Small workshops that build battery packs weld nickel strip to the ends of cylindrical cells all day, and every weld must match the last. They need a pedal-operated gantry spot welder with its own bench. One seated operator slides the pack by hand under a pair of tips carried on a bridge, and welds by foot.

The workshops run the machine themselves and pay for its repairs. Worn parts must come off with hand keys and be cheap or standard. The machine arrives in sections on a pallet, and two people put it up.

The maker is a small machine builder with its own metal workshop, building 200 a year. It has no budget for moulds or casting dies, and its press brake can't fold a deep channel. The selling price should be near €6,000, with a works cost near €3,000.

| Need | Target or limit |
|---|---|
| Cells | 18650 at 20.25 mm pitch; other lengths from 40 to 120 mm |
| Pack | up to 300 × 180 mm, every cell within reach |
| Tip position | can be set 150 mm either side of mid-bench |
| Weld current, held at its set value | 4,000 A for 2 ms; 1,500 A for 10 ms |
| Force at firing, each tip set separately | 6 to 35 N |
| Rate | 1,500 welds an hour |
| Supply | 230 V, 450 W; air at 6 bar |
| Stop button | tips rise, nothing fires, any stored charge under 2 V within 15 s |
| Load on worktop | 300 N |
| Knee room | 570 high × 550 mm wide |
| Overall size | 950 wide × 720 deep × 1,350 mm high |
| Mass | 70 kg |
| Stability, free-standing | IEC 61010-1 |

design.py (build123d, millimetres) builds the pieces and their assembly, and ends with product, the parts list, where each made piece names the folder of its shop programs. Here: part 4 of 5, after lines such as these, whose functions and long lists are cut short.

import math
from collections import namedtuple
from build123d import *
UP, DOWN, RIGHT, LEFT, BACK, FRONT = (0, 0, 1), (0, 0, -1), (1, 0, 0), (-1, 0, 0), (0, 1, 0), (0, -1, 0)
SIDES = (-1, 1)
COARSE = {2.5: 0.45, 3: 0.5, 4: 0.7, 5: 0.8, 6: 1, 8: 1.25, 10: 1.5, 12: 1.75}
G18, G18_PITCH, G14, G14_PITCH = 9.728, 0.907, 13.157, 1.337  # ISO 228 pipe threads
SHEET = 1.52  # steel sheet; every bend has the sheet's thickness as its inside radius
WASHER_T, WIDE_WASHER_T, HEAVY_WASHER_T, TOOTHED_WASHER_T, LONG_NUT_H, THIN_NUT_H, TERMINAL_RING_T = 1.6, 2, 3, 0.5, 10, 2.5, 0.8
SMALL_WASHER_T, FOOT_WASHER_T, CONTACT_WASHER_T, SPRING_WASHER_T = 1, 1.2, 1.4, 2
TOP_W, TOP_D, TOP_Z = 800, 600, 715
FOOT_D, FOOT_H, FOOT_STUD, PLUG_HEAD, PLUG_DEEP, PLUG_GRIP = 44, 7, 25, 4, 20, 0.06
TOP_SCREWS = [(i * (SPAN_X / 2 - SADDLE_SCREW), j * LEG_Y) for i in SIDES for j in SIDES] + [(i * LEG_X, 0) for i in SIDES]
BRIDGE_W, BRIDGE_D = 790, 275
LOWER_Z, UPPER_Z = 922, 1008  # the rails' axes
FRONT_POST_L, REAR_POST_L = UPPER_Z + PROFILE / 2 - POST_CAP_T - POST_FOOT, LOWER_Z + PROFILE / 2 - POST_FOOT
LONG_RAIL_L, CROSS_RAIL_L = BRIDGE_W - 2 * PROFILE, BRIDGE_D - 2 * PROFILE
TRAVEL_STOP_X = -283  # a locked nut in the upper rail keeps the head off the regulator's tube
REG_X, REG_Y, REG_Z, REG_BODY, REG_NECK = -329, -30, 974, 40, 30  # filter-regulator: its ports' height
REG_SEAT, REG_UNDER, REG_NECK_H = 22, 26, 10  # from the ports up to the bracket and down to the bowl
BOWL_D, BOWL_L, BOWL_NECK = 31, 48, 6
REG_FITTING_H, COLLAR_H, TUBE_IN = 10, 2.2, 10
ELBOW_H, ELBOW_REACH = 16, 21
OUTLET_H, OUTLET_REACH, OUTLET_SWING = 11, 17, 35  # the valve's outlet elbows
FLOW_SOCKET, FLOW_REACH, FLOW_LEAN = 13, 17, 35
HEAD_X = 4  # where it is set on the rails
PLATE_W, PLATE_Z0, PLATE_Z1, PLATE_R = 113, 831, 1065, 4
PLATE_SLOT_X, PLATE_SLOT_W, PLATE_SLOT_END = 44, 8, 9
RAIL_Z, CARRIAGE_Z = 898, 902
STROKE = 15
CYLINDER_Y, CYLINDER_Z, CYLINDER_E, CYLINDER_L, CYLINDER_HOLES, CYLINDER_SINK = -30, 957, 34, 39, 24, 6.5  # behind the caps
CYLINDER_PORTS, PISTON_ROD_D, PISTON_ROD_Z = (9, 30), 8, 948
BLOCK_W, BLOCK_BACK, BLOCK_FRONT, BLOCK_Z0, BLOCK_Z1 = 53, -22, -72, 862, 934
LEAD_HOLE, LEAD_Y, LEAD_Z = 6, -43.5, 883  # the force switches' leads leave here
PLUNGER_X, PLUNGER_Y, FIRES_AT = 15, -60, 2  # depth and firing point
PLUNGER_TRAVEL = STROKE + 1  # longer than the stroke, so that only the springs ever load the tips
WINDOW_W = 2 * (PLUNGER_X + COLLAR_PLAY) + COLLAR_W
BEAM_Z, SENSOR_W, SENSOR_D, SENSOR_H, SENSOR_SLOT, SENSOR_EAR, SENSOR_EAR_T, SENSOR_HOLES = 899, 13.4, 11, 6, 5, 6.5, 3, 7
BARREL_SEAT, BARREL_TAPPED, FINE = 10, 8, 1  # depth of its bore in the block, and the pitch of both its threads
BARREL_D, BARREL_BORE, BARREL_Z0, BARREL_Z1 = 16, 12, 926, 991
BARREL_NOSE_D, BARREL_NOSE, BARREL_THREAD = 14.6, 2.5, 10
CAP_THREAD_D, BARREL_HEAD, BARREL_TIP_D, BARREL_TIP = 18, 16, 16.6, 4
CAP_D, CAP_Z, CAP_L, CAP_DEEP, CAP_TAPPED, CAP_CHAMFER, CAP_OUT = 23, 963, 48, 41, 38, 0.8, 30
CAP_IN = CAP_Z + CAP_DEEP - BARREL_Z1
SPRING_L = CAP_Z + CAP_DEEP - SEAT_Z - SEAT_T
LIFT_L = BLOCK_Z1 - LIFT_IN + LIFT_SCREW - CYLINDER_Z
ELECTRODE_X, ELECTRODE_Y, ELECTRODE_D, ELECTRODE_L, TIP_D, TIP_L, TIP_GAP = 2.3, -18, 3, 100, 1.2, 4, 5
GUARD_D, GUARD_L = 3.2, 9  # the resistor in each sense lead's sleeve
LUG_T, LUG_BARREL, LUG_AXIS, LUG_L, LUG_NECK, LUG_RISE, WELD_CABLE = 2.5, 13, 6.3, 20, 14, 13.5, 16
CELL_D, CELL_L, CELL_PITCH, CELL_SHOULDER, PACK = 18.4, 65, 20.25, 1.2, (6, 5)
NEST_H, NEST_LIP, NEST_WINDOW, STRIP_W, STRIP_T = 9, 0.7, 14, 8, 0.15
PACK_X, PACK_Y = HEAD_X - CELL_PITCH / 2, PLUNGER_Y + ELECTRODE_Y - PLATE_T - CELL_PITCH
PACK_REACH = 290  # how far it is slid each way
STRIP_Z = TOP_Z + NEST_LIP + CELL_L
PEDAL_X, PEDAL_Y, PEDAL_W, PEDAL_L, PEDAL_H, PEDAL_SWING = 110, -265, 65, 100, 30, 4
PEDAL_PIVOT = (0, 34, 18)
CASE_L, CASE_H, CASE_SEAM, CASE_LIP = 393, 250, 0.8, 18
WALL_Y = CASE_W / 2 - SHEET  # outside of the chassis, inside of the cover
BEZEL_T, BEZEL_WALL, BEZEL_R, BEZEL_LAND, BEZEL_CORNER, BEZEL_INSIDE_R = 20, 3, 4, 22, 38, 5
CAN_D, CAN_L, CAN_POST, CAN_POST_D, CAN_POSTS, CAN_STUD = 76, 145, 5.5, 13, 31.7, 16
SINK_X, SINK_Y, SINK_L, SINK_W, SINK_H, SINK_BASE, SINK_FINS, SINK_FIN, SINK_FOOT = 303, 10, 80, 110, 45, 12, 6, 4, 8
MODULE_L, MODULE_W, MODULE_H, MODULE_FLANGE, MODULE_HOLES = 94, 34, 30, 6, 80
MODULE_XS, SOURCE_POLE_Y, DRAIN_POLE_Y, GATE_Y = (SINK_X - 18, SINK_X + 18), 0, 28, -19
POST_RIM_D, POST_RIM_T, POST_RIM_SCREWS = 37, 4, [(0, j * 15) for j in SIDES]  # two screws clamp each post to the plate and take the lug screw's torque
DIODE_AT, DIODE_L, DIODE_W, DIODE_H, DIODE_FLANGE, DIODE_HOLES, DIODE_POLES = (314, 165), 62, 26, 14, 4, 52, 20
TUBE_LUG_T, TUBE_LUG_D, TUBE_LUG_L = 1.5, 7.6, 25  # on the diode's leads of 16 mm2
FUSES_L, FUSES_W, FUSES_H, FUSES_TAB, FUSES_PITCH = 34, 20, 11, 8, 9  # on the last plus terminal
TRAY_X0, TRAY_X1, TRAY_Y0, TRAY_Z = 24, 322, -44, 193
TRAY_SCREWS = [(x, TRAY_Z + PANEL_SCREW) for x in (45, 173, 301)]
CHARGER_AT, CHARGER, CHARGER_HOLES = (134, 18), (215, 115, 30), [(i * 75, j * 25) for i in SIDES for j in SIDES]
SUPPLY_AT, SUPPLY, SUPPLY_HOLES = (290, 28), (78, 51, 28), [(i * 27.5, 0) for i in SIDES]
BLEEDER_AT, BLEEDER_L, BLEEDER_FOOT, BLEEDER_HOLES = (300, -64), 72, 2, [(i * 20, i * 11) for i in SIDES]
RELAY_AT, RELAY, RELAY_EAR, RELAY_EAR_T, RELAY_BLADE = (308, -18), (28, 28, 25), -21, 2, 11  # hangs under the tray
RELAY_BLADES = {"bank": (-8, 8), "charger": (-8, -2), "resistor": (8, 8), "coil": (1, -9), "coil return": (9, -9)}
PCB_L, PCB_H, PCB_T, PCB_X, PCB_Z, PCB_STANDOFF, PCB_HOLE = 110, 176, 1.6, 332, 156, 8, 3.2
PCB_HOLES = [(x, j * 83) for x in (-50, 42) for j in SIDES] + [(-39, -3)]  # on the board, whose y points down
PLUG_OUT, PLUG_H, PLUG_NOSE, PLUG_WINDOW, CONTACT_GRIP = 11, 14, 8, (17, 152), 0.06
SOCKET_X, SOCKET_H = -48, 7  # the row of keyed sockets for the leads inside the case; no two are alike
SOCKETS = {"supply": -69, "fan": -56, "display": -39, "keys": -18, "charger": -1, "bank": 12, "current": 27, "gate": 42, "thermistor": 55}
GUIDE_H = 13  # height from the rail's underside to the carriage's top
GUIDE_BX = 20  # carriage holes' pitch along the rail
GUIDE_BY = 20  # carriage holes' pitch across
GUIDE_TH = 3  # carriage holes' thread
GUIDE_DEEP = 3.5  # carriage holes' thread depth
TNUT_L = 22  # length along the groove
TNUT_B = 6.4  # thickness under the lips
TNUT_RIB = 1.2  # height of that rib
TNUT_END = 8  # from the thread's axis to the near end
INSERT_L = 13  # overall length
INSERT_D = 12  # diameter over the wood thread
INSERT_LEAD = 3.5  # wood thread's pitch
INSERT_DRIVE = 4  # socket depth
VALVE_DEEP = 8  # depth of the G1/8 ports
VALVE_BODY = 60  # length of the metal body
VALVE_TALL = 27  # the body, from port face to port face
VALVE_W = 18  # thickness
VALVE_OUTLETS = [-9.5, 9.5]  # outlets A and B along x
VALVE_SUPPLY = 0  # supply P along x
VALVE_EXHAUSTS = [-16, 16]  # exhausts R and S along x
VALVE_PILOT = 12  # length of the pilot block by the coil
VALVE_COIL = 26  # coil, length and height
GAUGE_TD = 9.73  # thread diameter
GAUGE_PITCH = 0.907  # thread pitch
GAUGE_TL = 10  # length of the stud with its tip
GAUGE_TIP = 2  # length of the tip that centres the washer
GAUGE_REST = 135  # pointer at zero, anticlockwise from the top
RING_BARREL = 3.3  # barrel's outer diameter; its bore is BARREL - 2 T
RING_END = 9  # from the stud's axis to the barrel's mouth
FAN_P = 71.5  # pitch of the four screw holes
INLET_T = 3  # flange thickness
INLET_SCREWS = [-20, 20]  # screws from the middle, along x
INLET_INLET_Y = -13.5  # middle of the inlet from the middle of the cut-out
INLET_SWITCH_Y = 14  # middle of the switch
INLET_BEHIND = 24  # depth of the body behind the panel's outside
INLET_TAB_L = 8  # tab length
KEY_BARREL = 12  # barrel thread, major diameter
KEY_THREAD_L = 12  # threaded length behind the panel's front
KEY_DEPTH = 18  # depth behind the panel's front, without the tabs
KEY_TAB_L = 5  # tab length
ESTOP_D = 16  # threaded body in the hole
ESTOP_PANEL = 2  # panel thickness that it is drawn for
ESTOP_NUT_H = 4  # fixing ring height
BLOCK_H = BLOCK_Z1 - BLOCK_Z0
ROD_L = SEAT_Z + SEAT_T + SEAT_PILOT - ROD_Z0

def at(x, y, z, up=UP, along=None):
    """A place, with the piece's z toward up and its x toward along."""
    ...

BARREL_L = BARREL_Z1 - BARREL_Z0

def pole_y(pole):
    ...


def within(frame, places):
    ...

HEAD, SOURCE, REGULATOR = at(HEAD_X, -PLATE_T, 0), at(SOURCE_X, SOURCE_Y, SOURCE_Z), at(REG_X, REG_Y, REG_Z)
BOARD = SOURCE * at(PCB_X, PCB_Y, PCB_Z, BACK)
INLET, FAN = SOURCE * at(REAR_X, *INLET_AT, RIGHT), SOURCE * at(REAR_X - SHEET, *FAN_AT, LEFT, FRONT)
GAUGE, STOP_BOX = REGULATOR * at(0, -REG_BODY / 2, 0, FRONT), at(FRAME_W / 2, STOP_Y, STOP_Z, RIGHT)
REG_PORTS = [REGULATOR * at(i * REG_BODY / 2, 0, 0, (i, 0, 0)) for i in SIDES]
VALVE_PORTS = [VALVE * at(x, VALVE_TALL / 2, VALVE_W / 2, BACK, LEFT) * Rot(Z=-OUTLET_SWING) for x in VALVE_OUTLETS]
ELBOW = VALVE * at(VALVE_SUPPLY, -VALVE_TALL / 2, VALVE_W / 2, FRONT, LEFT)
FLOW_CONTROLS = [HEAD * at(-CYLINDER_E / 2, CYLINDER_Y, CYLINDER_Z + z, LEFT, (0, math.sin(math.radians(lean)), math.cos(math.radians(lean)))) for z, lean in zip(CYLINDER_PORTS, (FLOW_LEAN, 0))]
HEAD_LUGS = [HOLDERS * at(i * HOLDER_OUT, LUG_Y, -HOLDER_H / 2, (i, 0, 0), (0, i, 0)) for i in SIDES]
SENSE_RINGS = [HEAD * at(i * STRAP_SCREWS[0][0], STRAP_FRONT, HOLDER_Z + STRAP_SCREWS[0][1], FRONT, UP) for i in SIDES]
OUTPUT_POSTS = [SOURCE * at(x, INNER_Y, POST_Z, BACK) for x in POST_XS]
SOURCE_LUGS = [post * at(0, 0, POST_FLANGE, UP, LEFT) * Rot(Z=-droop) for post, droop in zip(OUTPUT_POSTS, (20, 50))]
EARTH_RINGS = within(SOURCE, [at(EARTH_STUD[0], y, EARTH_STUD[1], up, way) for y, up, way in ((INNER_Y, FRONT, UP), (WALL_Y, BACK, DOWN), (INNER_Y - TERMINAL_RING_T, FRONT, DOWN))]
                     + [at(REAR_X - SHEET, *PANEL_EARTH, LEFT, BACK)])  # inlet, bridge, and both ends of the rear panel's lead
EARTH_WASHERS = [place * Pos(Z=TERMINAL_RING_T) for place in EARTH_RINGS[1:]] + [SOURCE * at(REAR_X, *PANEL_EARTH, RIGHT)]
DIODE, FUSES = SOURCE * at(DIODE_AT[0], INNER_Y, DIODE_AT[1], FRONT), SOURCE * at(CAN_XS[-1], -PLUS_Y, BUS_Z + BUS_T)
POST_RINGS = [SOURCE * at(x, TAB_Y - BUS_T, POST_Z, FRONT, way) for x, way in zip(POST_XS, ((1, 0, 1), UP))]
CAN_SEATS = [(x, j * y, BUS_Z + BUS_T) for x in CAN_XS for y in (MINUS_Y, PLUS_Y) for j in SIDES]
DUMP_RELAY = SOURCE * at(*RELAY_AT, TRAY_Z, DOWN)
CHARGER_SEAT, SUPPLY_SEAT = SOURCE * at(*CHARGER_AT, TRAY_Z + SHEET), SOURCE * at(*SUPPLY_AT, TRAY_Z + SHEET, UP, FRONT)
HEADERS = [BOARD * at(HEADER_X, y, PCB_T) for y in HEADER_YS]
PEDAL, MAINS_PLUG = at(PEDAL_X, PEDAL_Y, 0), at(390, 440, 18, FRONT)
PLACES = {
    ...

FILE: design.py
    "Post rim screw": [post * at(x, y, POST_RIM_T) for post in OUTPUT_POSTS for x, y in POST_RIM_SCREWS],
    "Post spring washer": [place * Pos(Z=TUBE_LUG_T) for place in POST_RINGS],
    "Post bar screw": [place * Pos(Z=TUBE_LUG_T + SPRING_WASHER_T) for place in POST_RINGS],
    "Output screw": [place * Pos(Z=LUG_T + WASHER_T) for place in SOURCE_LUGS],
    "Straight lug": SOURCE_LUGS,
    "Output washer": [place * Pos(Z=LUG_T) for place in SOURCE_LUGS],
    "Bleed resistor": [SOURCE * at(*BLEEDER_AT, SHEET)],
    "Resistor screw": [SOURCE * at(BLEEDER_AT[0] + x, BLEEDER_AT[1] + y, SHEET + BLEEDER_FOOT) for x, y in BLEEDER_HOLES],
    "Supply tray": [SOURCE * at(TRAY_X0, 0, TRAY_Z)],
    "Tray screw": [SOURCE * at(x, WALL_Y, z, BACK) for x, z in TRAY_SCREWS],
    "Dump relay": [DUMP_RELAY],
    "Relay screw": [DUMP_RELAY * at(RELAY_EAR, 0, RELAY_EAR_T)],
    "Charger": [CHARGER_SEAT],
    "Charger screw": [CHARGER_SEAT * at(x, y, -SHEET, DOWN) for x, y in CHARGER_HOLES],
    "Control supply": [SUPPLY_SEAT],
    "Supply screw": [SUPPLY_SEAT * at(x, y, -SHEET, DOWN) for x, y in SUPPLY_HOLES],
    **dict.fromkeys(("Fan frame", "Fan rotor", "Fan leads"), [FAN]),
    "Fan screw": [FAN * at(i * FAN_P / 2, k * FAN_P / 2, -SHEET, DOWN) for i in SIDES for k in SIDES],
    **dict.fromkeys(("Mains inlet", "Mains rocker"), [INLET]),
    "Inlet screw": [INLET * at(x, 0, INLET_T + 0.2) for x in INLET_SCREWS],
    "Earth terminal": EARTH_RINGS,
    "Earth lock washer": EARTH_WASHERS,
    "Earth screw": [place * Pos(Z=TOOTHED_WASHER_T) for place in EARTH_WASHERS[::3]],
    "Earth nut": [place * Pos(Z=TOOTHED_WASHER_T) for place in EARTH_WASHERS[1:3]],
    "Control board": [BOARD],
    "Board standoff": [BOARD * at(x, y, -PCB_STANDOFF) for x, y in PCB_HOLES],
    "Board screw": [BOARD * at(x, y, PCB_T) for x, y in PCB_HOLES],
    "Header": HEADERS[:1],
    "Black header": HEADERS[1:],
    "Green plug": HEADERS[:1],
    "Black plug": HEADERS[1:],
    "Appliance plug": [INLET * at(0, INLET_INLET_Y, INLET_T)],
    "Mains plug": [MAINS_PLUG],
    **dict.fromkeys(("Pedal base", "Pedal tread"), [PEDAL]),
    "Cell nest": [at(PACK_X, PACK_Y, TOP_Z), at(PACK_X, PACK_Y, STRIP_Z - CELL_SHOULDER + NEST_LIP, DOWN)],
    "Cell": within(at(PACK_X, PACK_Y, TOP_Z + NEST_LIP), GridLocations(CELL_PITCH, CELL_PITCH, *PACK).locations),
    "Nickel strip": [at(PACK_X, PACK_Y, STRIP_Z)],
}


def copies(name, piece):
    return [place * piece for place in PLACES[name]]


def every(*names):
    return [f"{name}-{k + 1}" for name in names for k in range(len(PLACES[name]))]


def some(name, *numbers):
    return [f"{name}-{number}" for number in numbers]


def spot(place, *point):
    """A point of a placed piece, in the product's frame."""
    return [round(v, 2) for v in (place * Pos(*point)).position]


def pointing(place, way=UP):
    return [round(v, 3) + 0 for v in (place * Pos(*way)).position - place.position]


# What the pieces are
MADE = {
    ("mild steel S235", "black paint"): ["Front leg", "Rear leg", "Side rail", "Side stretcher", "Rear stretcher", "End plate", "Apron", "Apron pin", "Post lug", "Outrigger", "Foot stub"],
    ("mild steel S235", "zinc steel"): ["Apron spacer", "Post sleeve"],
    ("steel DC01", "black paint"): ["Saddle", "Regulator bracket"],
    ("steel DC01", "#ecebed paint"): ["Chassis", "Case cover", "Front panel", "Rear panel"],
    ("galvanised steel DX51D", "zinc steel"): ["Capacitor deck", "Supply tray"],
    ("MDF", "MDF"): ["Top board"],
    ("rubber NBR", "#1f8c80 rubber"): ["Mat"],
    ("ABS", "#e4e4e8 plastic"): ["Long edge band", "Short edge band"],
    ("ABS", "#6672a8 plastic"): ["Bezel"],
    ("phenolic laminate", "#c8642a plastic"): ["Shelf", "Terminal plate", "Pole leaf"],
    ("PA12", "yellow plastic"): ["Stop box"],
    ("acetal (POM)", "white plastic"): ["Insulating sleeve"],
    ("aluminium 6063-T6", "anodised aluminium"): ["Front post", "Rear post", "Long rail", "Cross rail", "Heat sink"],
    ("aluminium 6061-T6", "anodised aluminium"): ["Valve plate", "Head base", "Cylinder bracket", "Stop block", "Spring block", "Force cap"],
    ("aluminium 6061-T6", "black anodised"): ["Slotted plate"],
    ("aluminium 5052-H32", "anodised aluminium"): ["Head cover"],
    ("stainless steel 420", "ground steel"): ["Plunger rod"],
    ("stainless steel 304", "stainless steel"): ["Flag"],
    ("free-cutting steel 11SMnPb30", "blackened steel"): ["Barrel", "Thrust washer"],
    ("spring steel", "steel"): ["Force spring", "Lift spring"],
    ("brass C360", "brass"): ["Spring seat", "Collar", "Left holder", "Right holder", "Left tip clamp", "Right tip clamp"],
    ("copper", "copper"): ["Electrode", "Plus bar", "Minus bar", "Output bar", "Output post"],
    ("FR4", "green"): ["Control board"],
}
STANDARD = {
    "ISO4762 M2.5x6": ["Flag screw", "Display screw"], "ISO4762 M2.5x8": ["Switch screw"], "ISO4762 M3x10": ["Guide screw"], "ISO4762 M3x12": ["Clamp screw", "Sensor screw"],
    "ISO4762 M3x16": ["Pinch screw"], "ISO4762 M3x20": ["Block screw"], "ISO4762 M3x25": ["Valve screw"], "ISO4762 M4x10": ["Earth screw"], "ISO4762 M4x12": ["Post rim screw"], "ISO4762 M4x35": ["Stop block screw"],
    "ISO4762 M4x40": ["Cylinder screw"], "ISO4762 M5x10": ["Bar screw"], "ISO4762 M5x12": ["Bridge earth screw"], "ISO4762 M5x16": ["Bracket screw", "Module screw"],
    "ISO4762 M5x20": ["Lower stop screw"], "ISO4762 M5x25": ["Coupling screw"], "ISO4762 M5x30": ["Upper stop screw"], "ISO4762 M5x100": ["Lift screw"], "ISO4762 M6x16": ["Side top screw", "Corner screw"], "ISO7380 M6x20": ["Plate screw"],
    "ISO4762 M6x65": ["Top screw"], "ISO4762 M8x12": ["Stretcher screw", "Output screw"], "ISO4762 M8x16": ["Post bar screw"], "ISO4762 M8x40": ["Post screw"], "ISO4762 M8x45": ["Rail screw"],
    "ISO7380 M3x6": ["Head cover screw", "Panel screw", "Cover screw", "Thermistor screw", "Resistor screw", "Tray screw", "Supply screw", "Board screw", "Relay screw"], "ISO7380 M3x8": ["Terminal plate screw"],
    "ISO7380 M4x6": ["Deck screw", "Charger screw"], "ISO7380 M4x8": ["Sink screw", "Diode screw"], "ISO7380 M5x25": ["Foot screw"], "ISO7380 M6x8": ["Diode terminal screw"], "ISO7380 M6x12": ["Regulator screw", "Lug screw"],
    "ISO10642 M3x8": ["Inlet screw"], "ISO10642 M5x16": ["Shelf screw", "Valve plate screw", "Base screw"], "ISO4026 M6x10": ["Travel stop screw"], "ISO7089 M5": ["Bridge earth washer"],
    "TAPPING 3.5x13": ["Bezel screw"], "TAPPING 4.2x13": ["Stop box screw"], "TAPPING 4.8x9.5": ["Fan screw"], "ISO4032 M4": ["Earth nut"], "ISO4035 M5": ["Stop lock nut"],
    "ISO4035 M12": ["Capacitor nut"], "ISO7089 M6": ["Top washer", "Lug washer"], "ISO7089 M8": ["Output washer"], "CLINCH M3": ["Chassis nut", "Front panel nut", "Rear panel nut", "Tray nut"],
    "CLINCH M4": ["Deck nut", "Diode nut"], "CLINCH M5": ["Foot nut"],
    "STANDOFF M2.5x8": ["Display standoff"], "STANDOFF M3x8": ["Board standoff"], "CELL 18650": ["Cell"],
}


def thread(d, start, way, length, male=False, pitch=None):
    return {"male": male, "d": d, "pitch": pitch or COARSE[d], "from": list(start), "to": [round(a + length * b, 3) for a, b in zip(start, way)]}


def unit(sold_as, *parts):
    """The parts of a bought unit, each as (name, material, finish, grams, threads...)."""
    return {name: {"bought": sold_as, "material": material, "finish": finish, "grams": grams, **({"threads": threads} if threads else {})} for name, material, finish, grams, *threads in parts}


def slot_nuts(d, *names):
    return unit(f"T-slot nut for profile, slot 8, M{d}, drop-in with ball, steel", *[(name, "mild steel", "zinc steel", 14, thread(d, (0, 0, TNUT_RIB), DOWN, TNUT_RIB + TNUT_B)) for name in names])


ORIGIN = (0, 0, 0)
G18_STUD, G14_STUD = thread(G18, ORIGIN, DOWN, 6, True, G18_PITCH), thread(G14, ORIGIN, DOWN, 6, True, G14_PITCH)
PIECES = {name: {"folder": name.lower().replace(" ", "_"), "material": material, "finish": finish} for (material, finish), names in MADE.items() for name in names}
PIECES |= {name: {"bought": standard} for standard, names in STANDARD.items() for name in names}

for bought in (
        unit("threaded plug for 2 inch square tube, M10", ("Leg plug", "pa6", "black plastic", 32, thread(10, (0, 0, -PLUG_HEAD), UP, PLUG_HEAD + PLUG_DEEP))),
        unit("plain plug for 2 inch square tube", ("Tube cap", "pa6", "black plastic", 32)),
        unit("levelling foot 44, M10 x 25", ("Levelling foot", "pa6", "black plastic", 30, thread(10, (0, 0, FOOT_H), UP, FOOT_STUD, True))),
        unit("screw-in nut for fibreboard, M6 x 13", ("Wood insert", "zinc alloy", "zinc", 4, thread(6, (0, 0, -INSERT_L), UP, INSERT_L - INSERT_DRIVE), thread(INSERT_D, ORIGIN, DOWN, INSERT_L, True, -INSERT_LEAD))),
        unit("heavy washer DIN7349 M6, 17 x 3, zinc steel", ("Plate washer", "mild steel", "zinc steel", 4.6)),
        unit("toothed lock washer DIN6798 A4.3", ("Earth lock washer", "spring steel", "zinc steel", 0.14)),
        unit("large or penny washer ISO7093 M8, 24 x 2, zinc steel", ("Post washer", "mild steel", "zinc steel", 6.2)),
        unit("large or penny washer ISO7093 M5, 15 x 1.2, zinc steel", ("Foot washer", "mild steel", "zinc steel", 1.5)),
        unit("serrated contact washer NF E 25-511 L, M5, 16 x 1.4, bites through anodising", ("Contact washer", "spring steel", "zinc steel", 1.9)),
        unit("conical spring washer DIN6796 M8, 18 x 2", ("Post spring washer", "spring steel", "zinc steel", 3.1)),
        unit("die-cast corner bracket 40 x 40 for profile, slot 8", ("Corner bracket", "aluminium A380", "aluminium", 42)),
        unit("end cap for profile 40 x 40, slot 8", ("Post cap", "pa6", "black plastic", 7)),
        slot_nuts(6, "Rail T-nut", "Post T-nut", "Regulator T-nut", "Plate T-nut", "Travel stop nut"), slot_nuts(5, "Shelf T-nut", "Earth T-nut", "Valve T-nut"),
        unit("filter-regulator G1/4, 0.5 to 8.5 bar, 40 um",
             ("Regulator body", "aluminium A380", "black paint", 150, thread(GAUGE_TD, (0, -REG_BODY / 2, 0), BACK, 12, pitch=GAUGE_PITCH), thread(REG_NECK, (0, 0, REG_SEAT), UP, REG_NECK_H, True, 1.5),
              *[thread(G14, (i * REG_BODY / 2, 0, 0), (-i, 0, 0), 11, pitch=G14_PITCH) for i in SIDES],
              thread(BOWL_D, (0, 0, -REG_UNDER), UP, BOWL_NECK, pitch=1.5), thread(6, (0, 0, BOWL_NECK - REG_UNDER), UP, 6)),
             ("Regulator knob", "acetal (POM)", "black plastic", 12), ("Filter bowl", "PC", "clear", 11, thread(BOWL_D, ORIGIN, UP, BOWL_NECK, True, 1.5), thread(6, (0, 0, -BOWL_L), UP, 2)),
             ("Filter element", "sintered bronze", "brass", 10, thread(6, (0, 0, BOWL_NECK), UP, 5, True)), ("Filter drain", "brass", "nickel", 5, thread(6, ORIGIN, UP, 4, True))),
        unit("panel ring nut M30 x 1.5", ("Regulator nut", "acetal (POM)", "#e0404a plastic", 3, thread(REG_NECK, ORIGIN, UP, 7, pitch=1.5))),
        unit("back-entry pressure gauge 40, 0 to 10 bar, G1/8", ("Gauge stem", "brass", "brass", 23, thread(GAUGE_TD, ORIGIN, DOWN, GAUGE_TL - GAUGE_TIP, True, GAUGE_PITCH)),
             ("Gauge case", "mild steel S235", "black paint", 47), ("Gauge dial", "aluminium", "white paint", 1.5), ("Gauge pointer", "aluminium", "black paint", 0.15)),
        unit("push-in fitting G1/4, tube 6", ("Regulator fitting", "brass", "nickel", 14, G14_STUD), ("Regulator fitting collar", "acetal (POM)", "#4a56b0 plastic", 0.3)),
        unit("pneumatic solenoid valve 5/2, G1/8, 24 V DC",
             ("Valve body", "aluminium", "aluminium", 58, *[thread(G18, (x, j * VALVE_TALL / 2, VALVE_W / 2), (0, -j, 0), VALVE_DEEP, pitch=G18_PITCH)
                                                            for j, xs in ((1, VALVE_OUTLETS), (-1, VALVE_EXHAUSTS + [VALVE_SUPPLY])) for x in xs]),
             ("Valve ends", "pa6", "black plastic", 8), ("Valve coil", "pa6 over copper", "black plastic", 55)),
        unit("push-in elbow G1/8, tube 4", ("Valve fitting", "pa6", "black plastic", 9, G18_STUD)),
        unit("push-in elbow G1/8, tube 6", ("Valve elbow", "pa6", "black plastic", 10, G18_STUD)),
        unit("sintered silencer G1/8", ("Silencer", "sintered bronze", "bronze", 6, thread(G18, ORIGIN, DOWN, 5, True, G18_PITCH))),
        unit("one-way flow control M5, tube 4, meter-out", ("Flow control needle", "brass", "brass", 7, thread(5, ORIGIN, DOWN, 4, True)),
             ("Flow control body", "pa6", "black plastic", 2), ("Flow control collar", "acetal (POM)", "#4a56b0 plastic", 0.2)),
        unit("compact air cylinder, bore 20, stroke 20, double-acting, 10 bar",
             ("Air cylinder", "aluminium", "anodised aluminium", 95, *[thread(5, (-CYLINDER_E / 2, 0, z), RIGHT, 5.5) for z in CYLINDER_PORTS]),
             ("Piston rod", "steel C45", "chrome", 13, thread(5, ORIGIN, UP, 10))),
        unit("long hexagon nut M5 x 10, 8 across flats, brass", ("Coupling nut", "brass", "brass", 3.4, thread(5, ORIGIN, UP, LONG_NUT_H))),
        unit("profile rail and carriage miniature 12, long, 95 long, 3.72 kN", ("Guide rail", "bearing steel", "ground steel", 62),
             ("Guide carriage", "bearing steel", "ground steel", 54, *[thread(GUIDE_TH, (i * GUIDE_BX / 2, j * GUIDE_BY / 2, GUIDE_H), DOWN, GUIDE_DEEP) for i in SIDES for j in SIDES])),
        unit("flanged sintered bush 6 x 10 x 10, flange 14 x 2", ("Bush", "sintered bronze SINT-A50, oil-soaked", "bronze", 4.3)),
        unit("slotted spring pin ISO 8752 3 x 16, heavy duty, 6.32 kN", ("Cross pin", "spring steel", "oiled spring steel", 0.528)),
        unit("ground glass-epoxy pin 2.54 x 16", ("Holder dowel", "glass-filled epoxy", "#d8cf9a plastic", 0.15)),
        unit("push-in cable bush for a 6 mm hole, bore 4", ("Lead bush", "rubber NBR", "black rubber", 0.2)),
        unit("slotted optical switch, 5 mm gap, 24 V 15 mA, NPN, with lead", ("Force switch", "pa6", "black plastic", 3)),
        unit("crimp ring terminal M3, red, 0.5-1.5 mm2", ("Sense terminal", "copper, tinned", "tin", 0.4), ("Sense sleeve", "pvc", "red plastic", 0.1)),
        unit("flameproof resistor 1 kohm 1 W, axial, sleeved", ("Sense resistor", "ceramic", "blue plastic", 0.3)),
        unit("crimp flag lug 50 mm2, M6", ("Flag lug", "copper, tinned", "tin", 24)),
        unit("crimp tube lug 50 mm2, M8", ("Straight lug", "copper, tinned", "tin", 24)),
        unit("crimp ring terminal M4, 1.5 mm2", ("Earth terminal", "copper, tinned", "tin", 0.9)),
        unit("crimp ring terminal M5, 1.5 mm2", ("Bridge earth terminal", "copper, tinned", "tin", 1)),
        unit("NTC thermistor 10 k on an M3 ring lug", ("Thermistor", "copper, tinned", "tin", 1)),
        unit("rubber foot 38 x 14 with steel sleeve, for M5", ("Source foot", "rubber NR", "black rubber", 16)),
        unit("screw-terminal electrolytic capacitor 330 mF 35 V, 76 x 145, M12 stud",
             ("Capacitor", "aluminium", "black plastic", 950, thread(12, ORIGIN, DOWN, CAN_STUD, True), *[thread(5, (0, j * CAN_POSTS / 2, CAN_L + CAN_POST), DOWN, 9) for j in SIDES])),
        unit("linear MOSFET module 75 V, 1000 A, 4000 A pulsed, with source ballast, insulated base",
             ("MOSFET module", "copper", "white plastic", 250, *[thread(5, (0, y - SINK_Y, MODULE_H), DOWN, 9) for y in (SOURCE_POLE_Y, DRAIN_POLE_Y)])),
        unit("Schottky diode module 100 V, 600 A, 7000 A surge, insulated base",
             ("Freewheel diode", "copper", "black plastic", 75, *[thread(6, (i * DIODE_POLES / 2, 0, DIODE_H), DOWN, 9) for i in SIDES])),
        unit("TVS diode on M5 tabs, 30 V stand-off, 58 V at 10 kA", ("Surge clamp", "epoxy", "black plastic", 12)),
        unit("changeover relay with mounting ear, coil 24 V 70 mA, contacts 30 A", ("Dump relay", "pa6", "black plastic", 34)),
        unit("bolt-on fuse block 32 V, with mini blade fuses 20 A and 1 A", ("Fuse block", "pa6", "black plastic", 13)),
        unit("crimp tube lug 16 mm2, M6", ("Diode terminal", "copper, tinned", "tin", 5)),
        unit("crimp ring terminal M5, 2.5 mm2", ("Bar terminal", "copper, tinned", "tin", 1)),
        unit("crimp tube lug 16 mm2, M8", ("Post terminal", "copper, tinned", "tin", 5.5)),
        unit("bus-bar Hall current sensor 10 kA, 5 V, 250 kHz", ("Current sensor", "pa6", "blue plastic", 6)),
        unit("aluminium-housed resistor 2.2 ohm 50 W", ("Bleed resistor", "aluminium", "gold", 30)),
        unit("enclosed programmable charger, 230 V in, 0 to 24 V 350 W out, current-limited, isolated set-point input", ("Charger", "aluminium", "aluminium", 760, *[thread(4, (x, y, 0), UP, 5.5) for x, y in CHARGER_HOLES])),
        unit("enclosed power supply, 230 V in, 24 V 25 W out", ("Control supply", "aluminium", "aluminium", 200, *[thread(3, (x, y, 0), UP, 5.5) for x, y in SUPPLY_HOLES])),
        unit("axial fan 80 x 80 x 25, 24 V, 64 m3/h", ("Fan frame", "pbt, glass-filled", "black plastic", 43.5), ("Fan rotor", "pbt, glass-filled", "dark grey plastic", 30), ("Fan leads", "copper wire in pvc", "red plastic", 0.2)),
        unit("IEC appliance inlet with switch and fuse, C14, 10 A, screwed", ("Mains inlet", "pa6", "black plastic", 28), ("Mains rocker", "pc", "red plastic", 1.5)),
        unit("character or graphic LCD module 12864, 128 x 64 dots, 93 x 70, 5 V", ("Display board", "glass-filled epoxy board", "green", 19.8), ("Display frame", "mild steel", "black", 12.2),
             ("Display screen", "glass and acrylic light guide", "blue, lit", 36.4), ("Display chips", "epoxy", "black", 0.9)),
        unit("stainless push button, 12 mm, momentary, 2 A", ("Key", "stainless steel 304", "stainless steel", 6, thread(KEY_BARREL, ORIGIN, DOWN, KEY_THREAD_L, True, 0.75))),
        unit("panel nut M12 x 0.75", ("Key nut", "brass", "nickel", 1.1, thread(KEY_BARREL, ORIGIN, UP, 3, pitch=0.75))),
        unit("emergency stop button 16 mm, 30 mm head, twist release, 2 NC", ("Stop button body", "pa6", "black plastic", 5, thread(ESTOP_D, (0, 0, -0.5), DOWN, 9, True, 1)), ("Stop button head", "pa6", "red plastic", 6),
             ("Stop button nut", "pa6", "grey plastic", 1.5, thread(ESTOP_D, (0, 0, -ESTOP_PANEL), DOWN, ESTOP_NUT_H, pitch=1)), ("Stop button contacts", "pa6", "grey plastic", 5)),
        unit("board header for terminal plugs, 14 poles, 5.08 pitch, coded at pole 3", ("Header", "pa6", "green plastic", 6)),
        unit("board header for terminal plugs, 14 poles, 5.08 pitch, coded at pole 10", ("Black header", "pa6", "black plastic", 6)),
        unit("terminal plug, 14 poles, 5.08 pitch, 12 A, green, coded at pole 3", ("Green plug", "pa6", "#9fcfae plastic", 24)),
        unit("terminal plug, 14 poles, 5.08 pitch, 12 A, black, coded at pole 10", ("Black plug", "pa6", "black plastic", 24)),
        unit("appliance connector IEC 60320 C13, 10 A", ("Appliance plug", "pvc", "black plastic", 28)),
        unit("mains plug CEE 7/7, 16 A", ("Mains plug", "pvc", "black plastic", 45)),
        unit("foot switch 65 x 100, momentary, with return spring, 10 A", ("Pedal base", "ABS", "black plastic", 110), ("Pedal tread", "ABS", "black plastic", 35)),
        unit("cell holder for 6 x 5 cells 18650", ("Cell nest", "PC-ABS", "black plastic", 30)),
        unit("punched nickel strip 0.15, pitch 20.25", ("Nickel strip", "nickel", "nickel", 8.5))):
    PIECES |= bought
for name in ("Cell", "Cell nest", "Nickel strip"):
    PIECES[name]["prop"] = True
for name in (name for names in STANDARD.values() for name in names if name.endswith("screw")):
    PIECES[name]["finish"] = "zinc steel"
PIECES["Cell"]["finish"] = "#1c8fe0 plastic"
PIECES["Spring block"]["threads"] = [thread(BARREL_D, (i * PLUNGER_X, PLUNGER_Y, BLOCK_H), DOWN, BARREL_TAPPED, pitch=FINE) for i in SIDES]
PIECES["Barrel"]["threads"] = [thread(BARREL_D, (0, 0, BARREL_NOSE), UP, BARREL_THREAD - BARREL_NOSE, True, FINE),
                               thread(CAP_THREAD_D, (0, 0, BARREL_L - BARREL_HEAD), UP, BARREL_HEAD - BARREL_TIP, True, FINE)]
PIECES["Force cap"]["threads"] = [thread(CAP_THREAD_D, ORIGIN, UP, CAP_TAPPED, pitch=FINE)]

# What moves, and what holds it together
HANDS = {"left": 1, "right": 2}
PLUNGERS = {hand: [f"{name}-{n}" for name in ("Plunger rod", "Spring seat", "Collar", "Cross pin", "Flag", "Thrust washer", "Insulating sleeve", "Pinch screw", "Holder dowel",
                                                "Sense terminal", "Sense sleeve", "Sense resistor", "Electrode", "Flag lug", "Lug washer", "Lug screw")]
            + some("Flag screw", 2 * n - 1, 2 * n) + some("Clamp screw", 2 * n - 1, 2 * n) + every(f"{hand.title()} holder", f"{hand.title()} tip clamp") for hand, n in HANDS.items()}
PLUNGERS["left"] += every("Pole leaf")
BODIES = {
    "frame": every("Front leg"),
    "carrier": every("Plate T-nut", "Plate washer", "Plate screw"),
    "head": every("Slotted plate", "Head base", "Base screw", "Guide rail", "Guide screw", "Cylinder bracket", "Bracket screw", "Air cylinder", "Cylinder screw", "Flow control needle", "Flow control body",
                  "Flow control collar", "Stop block", "Stop block screw", "Upper stop screw", "Lower stop screw", "Stop lock nut", "Lift spring"),
    "slide": every("Guide carriage", "Lift screw", "Piston rod", "Coupling screw", "Coupling nut", "Spring block", "Block screw", "Bush", "Force switch", "Switch screw", "Lead bush", "Barrel", "Force spring", "Head cover", "Head cover screw"),
    **{f"{hand} plunger": parts for hand, parts in PLUNGERS.items()},
    **{f"{hand} cap": some("Force cap", n) for hand, n in HANDS.items()},
    "knob": every("Regulator knob"),
    "pointer": every("Gauge pointer"),
    "tread": every("Pedal tread"),
    "pack": every("Cell nest", "Cell", "Nickel strip"),
}


def joined(how, first, second):
    """Joins copies pair by pair; the shorter list is shared out over the longer."""
    count = max(len(first), len(second))
    return [[first[k * len(first) // count], second[k * len(second) // count], how] for k in range(count)]


LEG_COPIES = [f"{end} leg-{n}" for n in HANDS.values() for end in ("Front", "Rear")]
FOOTED, CAPPED = [[f"{end}-{n}" for n in HANDS.values() for end in ends] for ends in (("Front leg", "Foot stub"), ("Rear leg", "Foot stub"))]
JOINS = (joined("weld", every("Side rail"), LEG_COPIES) + joined("weld", every("Side stretcher"), LEG_COPIES) + joined("weld", every("Saddle"), LEG_COPIES)
         + joined("weld", every("Outrigger"), every("Rear leg")) + joined("weld", every("Foot stub"), every("Outrigger"))
         + joined("weld", every("End plate"), every("Rear stretcher")) + joined("weld", every("Apron pin"), every("Apron")) + joined("glue", every("Mat", "Long edge band", "Short edge band"), every("Top board"))
         + joined("weld", every("Post lug"), every("Side rail", "Rear leg")) + joined("glue", every("Pole leaf"), every("Left holder"))
         + joined("press", every("Holder dowel"), every("Left holder", "Right holder")) + joined("press", every("Holder dowel"), every("Plunger rod"))
         + joined("crimp", every("Sense terminal"), every("Sense resistor"))
         + joined("press", every("Leg plug"), FOOTED) + joined("press", every("Tube cap"), CAPPED) + joined("press", every("Post cap"), every("Front post"))
         + joined("press", every("Bush"), every("Spring block")) + joined("snap", every("Lead bush"), every("Spring block")) + joined("press", every("Spring seat"), every("Plunger rod"))
         + joined("press", every("Cross pin"), every("Collar")) + joined("press", every("Insulating sleeve"), every("Plunger rod")) + joined("clamp", every("Left holder", "Right holder"), every("Insulating sleeve"))
         + joined("clamp", every("Left holder", "Right holder"), every("Electrode"))  # each is squeezed between holder and tip clamp
         + joined("press", every("Foot nut", "Chassis nut", "Diode nut"), every("Chassis")) + joined("press", every("Front panel nut", "Display standoff"), every("Front panel"))
         + joined("press", every("Rear panel nut", "Board standoff"), every("Rear panel")) + joined("press", every("Deck nut"), every("Capacitor deck")) + joined("press", every("Tray nut"), every("Supply tray"))
         + joined("solder", every("Header", "Black header"), every("Control board"))
         + joined("press", every("Green plug", "Black plug"), every("Header", "Black header")) + joined("press", every("Appliance plug"), every("Mains inlet"))  # held by their sprung contacts, and pulled by hand
         + joined("press", every("Cell"), some("Cell nest", 1)) + joined("press", some("Cell nest", 2), every("Cell"))  # the nests grip by small sprung ribs
         + joined("rests", every("Nickel strip"), every("Cell")))

SLOT_REACH = PLATE_SLOT_END + 3  # from the plate's end to the axis of an M6 screw at the slot's end
HEAD_HEIGHTS = [UPPER_Z - PLATE_Z1 + SLOT_REACH, LOWER_Z - PLATE_Z0 - SLOT_REACH]
NUT_REACH = PLATE_SLOT_X + TNUT_L - TNUT_END
HEAD_POSITIONS = [TRAVEL_STOP_X + TNUT_L - TNUT_END + NUT_REACH - HEAD_X, LONG_RAIL_L / 2 - NUT_REACH - HEAD_X]
ROD_FEET = {hand: spot(PLACES["Plunger rod"][n - 1]) for hand, n in HANDS.items()}
JOINTS = [
    # The air tubes have a loop behind the upper rail, and the weld cables one behind the source, which last for the whole range
    {"name": "head position", "type": "slide", "on": "frame", "moves": "carrier", "at": [HEAD_X, 0, LOWER_Z], "axis": RIGHT, "range": HEAD_POSITIONS, "holds_by": ["Plate T-nut-3", "Long rail-2"]},
    {"name": "head height", "type": "slide", "on": "carrier", "moves": "head", "at": [HEAD_X, 0, LOWER_Z], "axis": UP, "range": HEAD_HEIGHTS, "holds_by": ["Plate washer-3", "Slotted plate-1"]},
    {"name": "weld stroke", "type": "slide", "on": "head", "moves": "slide", "at": spot(HEAD, 0, CYLINDER_Y, CARRIAGE_Z), "axis": DOWN, "range": [0, STROKE]},
    *[{"name": f"{hand} plunger", "type": "slide", "on": "slide", "moves": f"{hand} plunger", "at": foot, "axis": UP, "range": [0, PLUNGER_TRAVEL]} for hand, foot in ROD_FEET.items()],
    *[{"name": f"{hand} force", "type": "screw", "on": "slide", "moves": f"{hand} cap", "at": spot(PLACES["Force cap"][n - 1]), "axis": UP, "pitch": FINE,
       "range": [-360 * CAP_IN / FINE, 360 * CAP_OUT / FINE], "comes_out": True} for hand, n in HANDS.items()],
    # The knob has some six turns between stops inside the regulator
    {"name": "air pressure", "type": "hinge", "on": "frame", "moves": "knob", "at": spot(REGULATOR), "axis": DOWN, "holds_by": ["Regulator knob-1", "Regulator body-1"]},
    {"name": "gauge", "type": "hinge", "on": "frame", "moves": "pointer", "at": spot(GAUGE), "axis": BACK, "range": [0, 2 * GAUGE_REST], "holds_by": "load"},
    # The pedal is held up by its own return spring
    {"name": "pedal", "type": "hinge", "on": "frame", "moves": "tread", "at": spot(PEDAL, *PEDAL_PIVOT), "axis": RIGHT, "range": [0, PEDAL_SWING], "holds_by": ["Pedal tread-1", "Pedal base-1"]},
    {"name": "pack", "type": "slide", "on": "frame", "moves": "pack", "at": [PACK_X, PACK_Y, TOP_Z], "axis": RIGHT, "range": [-PACK_REACH, PACK_REACH], "loose": True},
]
STOPS = [
    {"joint": "head position", "at": HEAD_POSITIONS[0], "between": ["Plate T-nut-1", "Travel stop nut-1"]}, {"joint": "head position", "at": HEAD_POSITIONS[1], "between": ["Plate T-nut-2", "Front post-2"]},
    {"joint": "head height", "at": HEAD_HEIGHTS[0], "between": ["Slotted plate-1", "Plate screw-1"]}, {"joint": "head height", "at": HEAD_HEIGHTS[1], "between": ["Slotted plate-1", "Plate screw-3"]},
    {"joint": "weld stroke", "at": 0, "between": ["Spring block-1", "Upper stop screw-1"]}, {"joint": "weld stroke", "at": STROKE, "between": ["Spring block-1", "Lower stop screw-1"]},
    *[{"joint": f"{hand} plunger", "at": end, "between": [f"Collar-{n}", "Spring block-1"]} for hand, n in HANDS.items() for end in (0, PLUNGER_TRAVEL)],
    *[{"joint": f"{hand} force", "at": -360 * CAP_IN / FINE, "between": [f"Force cap-{n}", f"Barrel-{n}"]} for hand, n in HANDS.items()],
]
WELD = [{"move": {"pedal": pedal, "weld stroke": down, **{f"{hand} plunger": max(down - TIP_GAP, 0) for hand in HANDS}}, "seconds": seconds}
        for pedal, down, seconds in ((PEDAL_SWING, TIP_GAP, 0.2), (PEDAL_SWING, STROKE, 0.3), (0, TIP_GAP, 0.25), (0, 0, 0.15))]
SPRINGS = [{"copy": f"Force spring-{n}", "from": [f"{hand} plunger", spot(PLACES["Force spring"][n - 1])], "to": [f"{hand} cap", spot(PLACES["Force spring"][n - 1], 0, 0, SPRING_L)]} for hand, n in HANDS.items()]
SPRINGS += [{"copy": "Lift spring-1", "from": ["head", spot(PLACES["Lift spring"][0])], "to": ["slide", spot(PLACES["Lift spring"][0], 0, 0, LIFT_L)]}]


# The order of assembly. The head's screws and barrels go in with medium threadlocker, except those of the tip clamps and lugs
def put(parts, way=None, travel=60):
    return [{"put": parts, **({"from": list(way), "travel": travel} if way else {})}]


def fit(name, *numbers, travel=30, way=UP, carrying=()):
    """Steps that bring copies in along their own axes, one step for each direction."""
    steps = {}
    for n in numbers or range(1, len(PLACES[name]) + 1):
        steps.setdefault(tuple(pointing(PLACES[name][n - 1], way)), []).extend(f"{part}-{n}" for part in (name, *carrying))
    return [step for direction, parts in steps.items() for step in put(parts, direction, travel)]


def group(name, steps, way=None, travel=60):
    return [{"group": name, "steps": steps}] + put([f"@{name}"], way, travel)


def side_frame(n, inward):
    return (put(some("Front leg", n)) + put(some("Side rail", n) + some("Side stretcher", n), BACK) + put(some("Rear leg", n), BACK) + put(some("Outrigger", n), BACK) + put(some("Foot stub", n), BACK) + put(some("Saddle", 2 * n - 1, 2 * n), inward)
            + put(some("Post lug", n, n + 2), [-v for v in inward]) + put(some("Leg plug", 2 * n - 1, 2 * n), DOWN) + fit("Tube cap", 2 * n - 1, 2 * n, travel=60, way=DOWN) + put(some("Levelling foot", 2 * n - 1, 2 * n), DOWN))


BENCH = (group("left frame", side_frame(1, RIGHT)) + group("stretcher", put(every("Rear stretcher")) + fit("End plate"), RIGHT) + group("right frame", side_frame(2, LEFT), RIGHT) + fit("Stretcher screw", travel=70)
         + sum((group(f"apron {n}", put(some("Apron", n)) + fit("Apron pin", *range(4 * n - 3, 4 * n + 1), travel=60), UP) for n in (1, 2)), [])
         + fit("Apron spacer", travel=50) + group("top", put(every("Top board")) + put(every("Mat"), UP) + put(some("Long edge band", 1), FRONT) + put(some("Long edge band", 2), BACK) + put(some("Short edge band", 1), LEFT)
                 + put(some("Short edge band", 2), RIGHT) + fit("Wood insert"), UP)
         + [{"put": [copy], "path": [[0, 0, -80], [0, math.copysign(120, y), 0] if y else [math.copysign(120, x), 0, 0]]}
            for parts in (every("Top washer"), every("Top screw", "Side top screw")) for copy, (x, y) in zip(parts, TOP_SCREWS)])
BRIDGE = (put(some("Long rail", 1)) + put(some("Rail T-nut", 1, 2) + every("Regulator T-nut", "Travel stop nut", "Valve T-nut") + some("Plate T-nut", 1, 2), RIGHT, LONG_RAIL_L)
          + fit("Front post", way=RIGHT) + fit("Rail screw", 1, 2, travel=60) + put(some("Post T-nut", 1, 2, 3, 4), DOWN, FRONT_POST_L) + put(some("Corner bracket", 1, 2), FRONT) + fit("Corner screw", 1, 2, 3, 4, travel=20)
          + group("lower rail", put(some("Long rail", 2)) + put(some("Plate T-nut", 3, 4), RIGHT, LONG_RAIL_L), FRONT) + fit("Rail screw", 3, 4, travel=60)
          + put(every("Cross rail"), BACK) + put(some("Rail T-nut", 3, 4, 5, 6) + some("Shelf T-nut", 1, 2, 3, 4), BACK, CROSS_RAIL_L) + put(every("Rear post"), BACK) + put(some("Post T-nut", 5, 6), DOWN, REAR_POST_L)
          + put(some("Corner bracket", 3, 4, 5, 6), DOWN) + fit("Corner screw", *range(5, 13), travel=20)
          + group("rear rail", put(some("Long rail", 3)) + put(some("Shelf T-nut", 5, 6) + every("Earth T-nut"), RIGHT, LONG_RAIL_L), BACK) + fit("Rail screw", 5, 6, travel=60)
          + put(every("Shelf"), BACK, BRIDGE_D) + fit("Shelf screw") + fit("Post cap") + fit("Travel stop screw")
          + fit("Contact washer") + fit("Bridge earth terminal") + fit("Bridge earth washer") + fit("Bridge earth screw"))
AIR = (put(every("Valve plate"), BACK) + fit("Valve plate screw")
       + group("valve", put(every("Valve body", "Valve ends", "Valve coil")) + fit("Valve fitting") + fit("Silencer") + fit("Valve elbow"), BACK) + fit("Valve screw")
       + put(every("Regulator bracket"), FRONT) + fit("Regulator screw")
       + group("regulator", put(every("Regulator body", "Regulator knob", "Filter bowl", "Filter element", "Filter drain")) + fit("Regulator fitting", carrying=["Regulator fitting collar"]), DOWN, 70)
       + fit("Regulator nut", travel=45) + fit("Gauge stem", carrying=["Gauge case", "Gauge dial", "Gauge pointer"]))
WELD_HEAD = (put(every("Head base")) + put(every("Guide rail", "Guide carriage"), FRONT) + [fit("Guide screw", *screws)[0] | {"aside": {"Guide carriage-1": [0, 0, z]}} for screws, z in (((1, 2), 12), ((3, 4), -20))]
             + put(every("Stop block"), FRONT) + fit("Stop block screw", travel=40) + fit("Lower stop screw") + put(some("Stop lock nut", 2), UP, 8)
             + group("cylinder", put(every("Cylinder bracket")) + put(every("Air cylinder", "Piston rod"), UP) + fit("Cylinder screw", travel=45) + put(every("Coupling nut"), DOWN) + fit("Coupling screw")
                     + fit("Upper stop screw", travel=35) + put(some("Stop lock nut", 1), DOWN), UP) + fit("Bracket screw") + fit("Flow control needle", carrying=["Flow control body", "Flow control collar"])
             + group("block", put(every("Spring block")) + fit("Bush") + fit("Lead bush"), FRONT) + fit("Block screw", travel=55) + fit("Lift spring", travel=70) + fit("Lift screw", travel=110) + put(every("Force switch"), FRONT) + fit("Switch screw", travel=45)
             + sum((group(f"{hand} collar", put(some("Collar", n)) + put(some("Flag", n), RIGHT if n == 1 else LEFT) + fit("Flag screw", 2 * n - 1, 2 * n), FRONT)
                    + group(f"{hand} rod", put(some("Plunger rod", n)) + fit("Spring seat", n), UP, ROD_L + 10) for hand, n in HANDS.items()), [])
             + fit("Cross pin") + fit("Barrel") + fit("Force spring", travel=70) + fit("Force cap", travel=50) + put(every("Head cover"), FRONT) + fit("Head cover screw")
             + put(every("Thrust washer"), DOWN) + put(every("Insulating sleeve"), DOWN) + group("left pole", put(every("Left holder")) + put(every("Pole leaf"), RIGHT), DOWN) + put(every("Right holder"), DOWN)
             + fit("Holder dowel") + fit("Pinch screw") + put(every("Electrode"), FRONT) + put(every("Left tip clamp", "Right tip clamp"), FRONT)
             + sum((group(f"{hand} sense lead", put(some("Sense terminal", n) + some("Sense sleeve", n)) + put(some("Sense resistor", n), UP), FRONT) for hand, n in HANDS.items()), [])
             + fit("Clamp screw") + put(every("Slotted plate"), BACK) + fit("Base screw"))
FRONT_END = (put(every("Front panel")) + fit("Front panel nut", travel=5) + put(every("Display standoff"), RIGHT) + put(every("Display board", "Display frame", "Display screen", "Display chips"), LEFT) + fit("Display screw")
             + group("bezel", put(every("Bezel")) + fit("Key") + put(every("Key nut"), RIGHT), LEFT) + fit("Bezel screw"))
STOP_STATION = put(every("Stop box")) + fit("Stop button body", carrying=["Stop button head"]) + put(every("Stop button nut"), LEFT) + put(every("Stop button contacts"), LEFT)
REAR_END = (put(every("Rear panel")) + fit("Rear panel nut", travel=5) + put(every("Board standoff"), FRONT) + group("board", put(every("Control board")) + put(every("Header", "Black header"), BACK), BACK, 20) + fit("Board screw")
            + put(every("Fan frame", "Fan rotor", "Fan leads"), LEFT) + fit("Fan screw") + fit("Mains inlet", travel=40, carrying=["Mains rocker"]) + fit("Inlet screw")
            + fit("Earth terminal", 4) + fit("Earth lock washer", 3, 4) + fit("Earth screw", 2) + fit("Earth nut", 2))
# The cans stand loose, plus outward, until the bars have turned them into line; their nuts come last, and the bank is tried at 2 V before it goes in
BANK = (put(every("Capacitor deck")) + fit("Deck nut") + fit("Capacitor") + put(every("Plus bar"), UP) + group("minus bar", put(every("Minus bar")) + fit("Current sensor") + fit("Sensor screw"), UP)
        + fit("Bar terminal", 1) + fit("Fuse block") + fit("Bar screw", *range(1, len(CAN_SEATS) + 1)) + fit("Capacitor nut"))
POWER_SOURCE = (put(every("Chassis")) + fit("Foot nut") + fit("Chassis nut") + fit("Diode nut")
                + fit("Earth terminal", 1, 2) + fit("Earth terminal", 3) + fit("Earth lock washer", 1, 2) + fit("Earth screw", 1) + fit("Earth nut", 1)
                + fit("Bleed resistor") + fit("Resistor screw")
                + group("switch stage", put(every("Heat sink")) + fit("MOSFET module") + fit("Module screw") + fit("Thermistor") + fit("Thermistor screw"), UP, 20) + fit("Sink screw")
                + [{"put": every("Terminal plate"), "path": [[0, -3, 0], [0, 0, 180]]}] + fit("Terminal plate screw") + put(every("Output bar"), UP, 180)
                + group("bank", BANK)[:1] + [{"put": ["@bank"], "path": [[0, 0, 5], [-CASE_L, 0, 0]]}] + fit("Deck screw") + fit("Output post") + fit("Post rim screw")
                + fit("Surge clamp") + fit("Bar terminal", 2) + fit("Bar screw", *range(len(CAN_SEATS) + 1, len(PLACES["Bar screw"]) + 1)) + fit("Post terminal") + fit("Post spring washer") + fit("Post bar screw")
                + fit("Freewheel diode") + fit("Diode screw") + fit("Diode terminal") + fit("Diode terminal screw")
                + group("tray", put(every("Supply tray")) + fit("Tray nut", travel=5) + fit("Charger") + fit("Charger screw") + fit("Control supply") + fit("Supply screw")
                        + fit("Dump relay") + fit("Relay screw"), FRONT, 200) + fit("Tray screw")
                + group("front end", FRONT_END, LEFT) + group("rear end", REAR_END, RIGHT, 130) + fit("Panel screw") + put(every("Case cover"), UP, CASE_H) + fit("Cover screw"))
ORDER = (BENCH + group("stop station", STOP_STATION, RIGHT) + fit("Stop box screw") + fit("Post sleeve") + group("bridge", BRIDGE, UP) + fit("Post washer") + fit("Post screw", travel=45) + AIR + group("weld head", WELD_HEAD, FRONT) + fit("Plate washer") + fit("Plate screw")
         + fit("Source foot") + group("power source", POWER_SOURCE, UP, 100) + [{"put": [copy], "path": [[0, 0, -80], [0, BRIDGE_D, 0]]} for copy in every("Foot washer", "Foot screw")]
         + fit("Straight lug") + fit("Output washer") + fit("Output screw") + fit("Flag lug") + fit("Lug washer") + fit("Lug screw")
         + put(some("Green plug", 1), RIGHT) + put(some("Black plug", 1), RIGHT) + fit("Appliance plug") + put(every("Mains plug"), BACK) + put(every("Pedal base", "Pedal tread"), UP)
         + group("pack", put(some("Cell nest", 1)) + fit("Cell") + put(some("Cell nest", 2), UP) + fit("Nickel strip"), FRONT, 150))


# Cables and tubes
def run(body, frame, *points):
    """Points of a cable on one body, given in a frame: (x, y, z), or (x, y, z, direction)."""
    return [(body, Vector(spot(frame, *point[:3])), Vector(pointing(frame, point[3])) if point[3:] else None) for point in points]


def cable(d, colour, *runs):
    """A cable through runs of points; where no direction is given it follows the arc through its neighbours."""
    points, through = sum(runs, []), []
    for k, (body, point, way) in enumerate(points):
        if way is None:
            before, after = point - points[k - 1][1], points[k + 1][1] - point
            way = before / before.length ** 2 + after / after.length ** 2
        through.append([body, [round(v, 2) for v in point], [round(v, 3) + 0 for v in way.normalized()]])
    return {"d": d, "finish": f"{colour} plastic", "through": through}


def fixed(*points):
    return run("frame", Location(), *points)


def inside(*points):
    return run("frame", SOURCE, *points)


def socket_end(name, offset=0):
    """The end of a lead in its socket on the control board."""
    return run("frame", BOARD, (SOCKET_X, SOCKETS[name] + offset, PCB_T + SOCKET_H, DOWN))


def plug_pole(plug, pole, way=RIGHT):
    return run("frame", HEADERS[plug], (PLUG_OUT - 2, pole_y(pole), PLUG_H / 2 - 2, way))


def ferrule(plug, pole):
    """The red collar on a lead's end at an outside plug."""
    return cable(3.4, "red", plug_pole(plug, pole), run("frame", HEADERS[plug], (PLUG_OUT + 8, pole_y(pole), PLUG_H / 2 - 2, RIGHT)))


def unit_terminal(seat, size, count, number, way):
    return run("frame", seat, (size[0] / 2 - 3, (number - (count + 1) / 2) * 9.5, size[2] / 2 + 3, way))


def ring_end(place, way=RIGHT):
    return run("frame", place, (18, 0, 2.5, way))


def tube_lug_end(place, way=RIGHT):
    return run("frame", place, (TUBE_LUG_L, 0, TUBE_LUG_D / 2, way))


def fused_end(n):
    """The end of a lead at the fuse block: 1 is the relay's, 2 the voltage sense."""
    return run("frame", FUSES, (-FUSES_TAB, (1.5 - n) * FUSES_PITCH, FUSES_H - 2, RIGHT))


def relay_end(blade, way=DOWN):
    return run("frame", DUMP_RELAY, (*RELAY_BLADES[blade], RELAY[2] + RELAY_BLADE, way))


def outlet_end(n):
    return run("frame", VALVE_PORTS[n - 1], (OUTLET_REACH, 0, OUTLET_H, RIGHT))


def lug_end(hand, n):
    return run(f"{hand} plunger", HEAD_LUGS[n - 1], ((2 * n - 3) * LUG_L / 2, LUG_RISE, LUG_AXIS, (2 * n - 3, 0, 0)))


def weld_cable_end(n, *loop):
    """From under the rear rail, through a slack loop behind the source, to an output post."""
    return fixed(*loop) + run("frame", SOURCE_LUGS[n - 1], (LUG_NECK + LUG_L, 0, LUG_AXIS, LEFT))


def arch(dx=0, dy=0):
    """The spiral-wrapped arch from the valve over the slotted plate, and the leads in it."""
    return (fixed((-90 + dx, 45 + dy, 1072, (0.12, -0.2, 1)), (-79 + dx, 36 + dy, 1109), (-56 + dx, 17 + dy, 1127, (0.76, -0.65, 0)))
            + run("head", HEAD, (-40 + dx, 5 + dy, 1111), (-32 + dx, -7 + dy, 1080), (-30 + dx, -17 + dy, 1030, (0, -0.1, -1))))


def flow_end(n):
    return run("head", FLOW_CONTROLS[n - 1], (FLOW_REACH, 0, FLOW_SOCKET, LEFT))


def front_lead(name, d, start, lane):
    """From behind the front panel up the near wall, and over the capacitors to the control board."""
    z = PCB_Z - SOCKETS[name]
    return cable(d, "grey", inside(*start, (60, lane[0], lane[1], RIGHT), (235, lane[0], lane[1], RIGHT), (PCB_X + SOCKET_X - 14, -53, z, RIGHT)), socket_end(name))


INLET_TABS = [(x, y, -INLET_BEHIND - INLET_TAB_L, DOWN) for x, y in ((0, INLET_INLET_Y + 2), (-4, INLET_SWITCH_Y + 3.5), (4, INLET_SWITCH_Y + 3.5))]  # earth, live, neutral
KEY_END = KEY_DEPTH + KEY_TAB_L - BEZEL_T

# Supply rails
#   230 V, 2 A: mains cord, then the inlet's fuse (T 4 A) and two-pole switch, to the charger and on to the control supply. Earth goes to the case's stud, and from there to both supplies, the rear panel and the bridge;
#     the front panel and the cover are bonded through their screws, whose seats are masked from the powder.
#   0 to 24 V, 14.6 A: charger, through the dump relay and a 20 A fuse, to the capacitor bank (2 F). The board sets the voltage for each schedule. With the relay's coil off (stop button, mains off, or a fault)
#     the charger is cut off and 2.2 ohm empty the bank, to 2 V in 11 s. The bank's sense lead has a 1 A fuse; each tip's has 1 kohm in its sleeve at the holder, so a short in it draws 24 mA.
#   Bank to the tips, through two MOSFET modules, the bars and two cables of 50 mm2: about 3.3 milliohm with the weld. The modules work as a linear valve, and an error amplifier holds the set current:
#     500 A up to 5,000 A for 2 ms (bank at 24 V, 35 J in each module) or 2,000 A for 10 ms (18 V, 73 J). A timer ends any pulse at 12 ms, and a comparator at 6,000 A, whatever the controller does.
#     The current is ramped down (0.22 ms, 23 A a microsecond), which puts 7 V on the bars' 0.3 uH and about 1,100 A through the diode across the posts.
#     Should the gates drop at once, that diode bears the whole current and a TVS on each module holds it to 58 V.
#     A resistor between the tips' sense inputs holds the raised minus tip near the bank's voltage. A module that fails short pulls it low: the head stays up and the relay drops.
#   24 V, 1.1 A: control supply to the board, which makes 12 V for the gate amplifier and 5 V for the controller, display and current sensor.
# Drivers and inputs, all on the control board
#   valve coil (24 V, 0.13 A): low-side MOSFET, black plug, coil leads. Gates: error amplifier and followers, gate leads. Fan (24 V, 0.1 A): fan socket.
#   dump relay (24 V, 0.07 A): low-side MOSFET, bank socket. Charger's set-point: converter, charger socket.
#   pedal: input, green plug, pedal lead. Two force switches and the tips' sense leads: inputs, black plug, head cable.
#   current sensor, thermistor, bank voltage, display and keys: each has its socket and lead.
#   stop button: green plug, stop lead. Its contacts lie in the 24 V feed of valve, gate amplifier and dump relay, so the head rises, nothing fires and the bank is emptied.
# Air: regulator, 6 mm tube, valve, two 4 mm tubes, flow controls, cylinder. With the coil off, the lower port is fed and the slide stays up. Without air the lift spring holds it.
CABLES = [
    cable(WELD_CABLE, "black", lug_end("left", 1), run("head", HEAD, (-66, -4, 842), (-89, 42, 852)), fixed((-90, 95, 870), (-90, 160, 882, BACK)),
          weld_cable_end(1, (-135, 225, 880), (-205, 286, 888), (-236, 302, 955, UP), (-175, 290, 1022))),
    cable(WELD_CABLE, "black", lug_end("right", 2), run("head", HEAD, (57, -22, 845), (66, 14, 854, (0, 1, 0.1)), (48, 56, 854)), fixed((26, 120, 862, (0, 1, 0.2))),
          weld_cable_end(2, (-25, 200, 878), (-105, 262, 880), (-154, 304, 928, UP), (-92, 300, 990))),
    cable(6, "black", run("frame", REG_PORTS[1], (0, 0, REG_FITTING_H, UP)), fixed((-277, -8, 974, (0.2, 1, 0)), (-268, 30, 976), (-250, 54, 990), (-215, 57, 1003, RIGHT), (-178, 57, 1000), (-150, 57, 982)),
          run("frame", ELBOW, (ELBOW_REACH, 0, ELBOW_H, LEFT))),
    cable(4, "black", outlet_end(1), fixed((-140, 71, 1019), (-200, 70, 1015, LEFT), (-213, 57, 1015, FRONT), (-200, 44, 1015, RIGHT), (-140, 44, 1018), (-112, 44, 1026), (-101, 44, 1046)), arch(-2, 0), flow_end(2)),
    cable(4, "black", outlet_end(2), fixed((-122, 76, 1022, LEFT), (-205, 76, 1021, LEFT), (-219, 62, 1021, FRONT), (-205, 49, 1021, RIGHT), (-105, 49, 1022, RIGHT), (-87, 48, 1042, UP)),
          arch(1, 2), run("head", HEAD, (-30, -11.5, 1000, DOWN)), flow_end(1)),
    cable(10, "black", arch()),
    cable(4, "black", plug_pole(1, 8.5), fixed((132, 88, 1062), (137, 70, 1030), (105, 54, 1015, LEFT), (-15, 46, 1022, LEFT), (-62, 47, 1031)), arch(1, -2),
          run("head", HEAD, (-36, -36, 1000), (-39, -41, 960, DOWN)), run("slide", HEAD, (-41, LEAD_Y, 899, DOWN), (-BLOCK_W / 2, LEAD_Y, LEAD_Z, RIGHT), (-WINDOW_W / 2, LEAD_Y, LEAD_Z, RIGHT))),
    *[cable(1.5, "black", run("slide", HEAD, (-WINDOW_W / 2, LEAD_Y, LEAD_Z, RIGHT), (4 * i - 7, -42, 884, RIGHT), (4 * i, -42, BEAM_Z - SENSOR_H / 2, UP))) for i in SIDES],
    cable(3.5, "black", run("head", HEAD, (-29, -19, 1030, (0, -0.2, -1)), (-33, -44, 995), (-35, -54, 961)), run("slide", HEAD, (-29, -76, 922), (-14, -85, 892), (0, -88, 866, (0.2, 0, -1)))),
    *[cable(2, "blue", run("slide", HEAD, (0, -88, 866, DOWN)), run(f"{hand} plunger", SENSE_RINGS[n - 1], (RING_END + GUARD_L, 0, RING_BARREL / 2, LEFT))) for hand, n in HANDS.items()],
    *[cable(2, "black", plug_pole(1, 12.5 + k / 2), fixed((128, 88, 1040 - k), (128 - k, 72, 1016), (95, 60, 1002 + k, LEFT), (40, 57, 996 + k)),
            run("frame", PLACES["Valve coil"][0], (VALVE_BODY / 2 + VALVE_PILOT + VALVE_COIL - 5, VALVE_TALL / 2 + 14 + k, VALVE_W / 2, LEFT))) for k in SIDES],
    cable(4.5, "black", plug_pole(0, 5), fixed((131, 96, 1157, DOWN), (134, 110, 1040), (150, 170, 975), (168, 262, 956), (171, 305, 920), (171, 310, 853), (170, 310, 721), (184, 305, 470), (175, 300, 369), (190, 295, 289), (183, 290, 184), (222, 283, 85),
                                               (200, 268, 22), (149, 235, 3), (100, 160, 3), (157, 128, 3), (210, 83, 3), (214, 4, 3), (214, -38, 3), (176, -56, 3), (127, -123, 8)), run("frame", PEDAL, (0, PEDAL_L / 2 + 5.5, 9, FRONT))),
    *[cable(1.5, "red", plug_pole(0, pole), run("frame", HEADERS[0], (PLUG_OUT + 10, pole_y(pole + 1), PLUG_H / 2 - 2, BACK)), plug_pole(0, pole + 2, LEFT)) for pole in (1, 11)],
    *[ferrule(plug, pole) for plug, poles in enumerate(((1, 3, 5, 6), (10, 11, 12, 13))) for pole in poles],
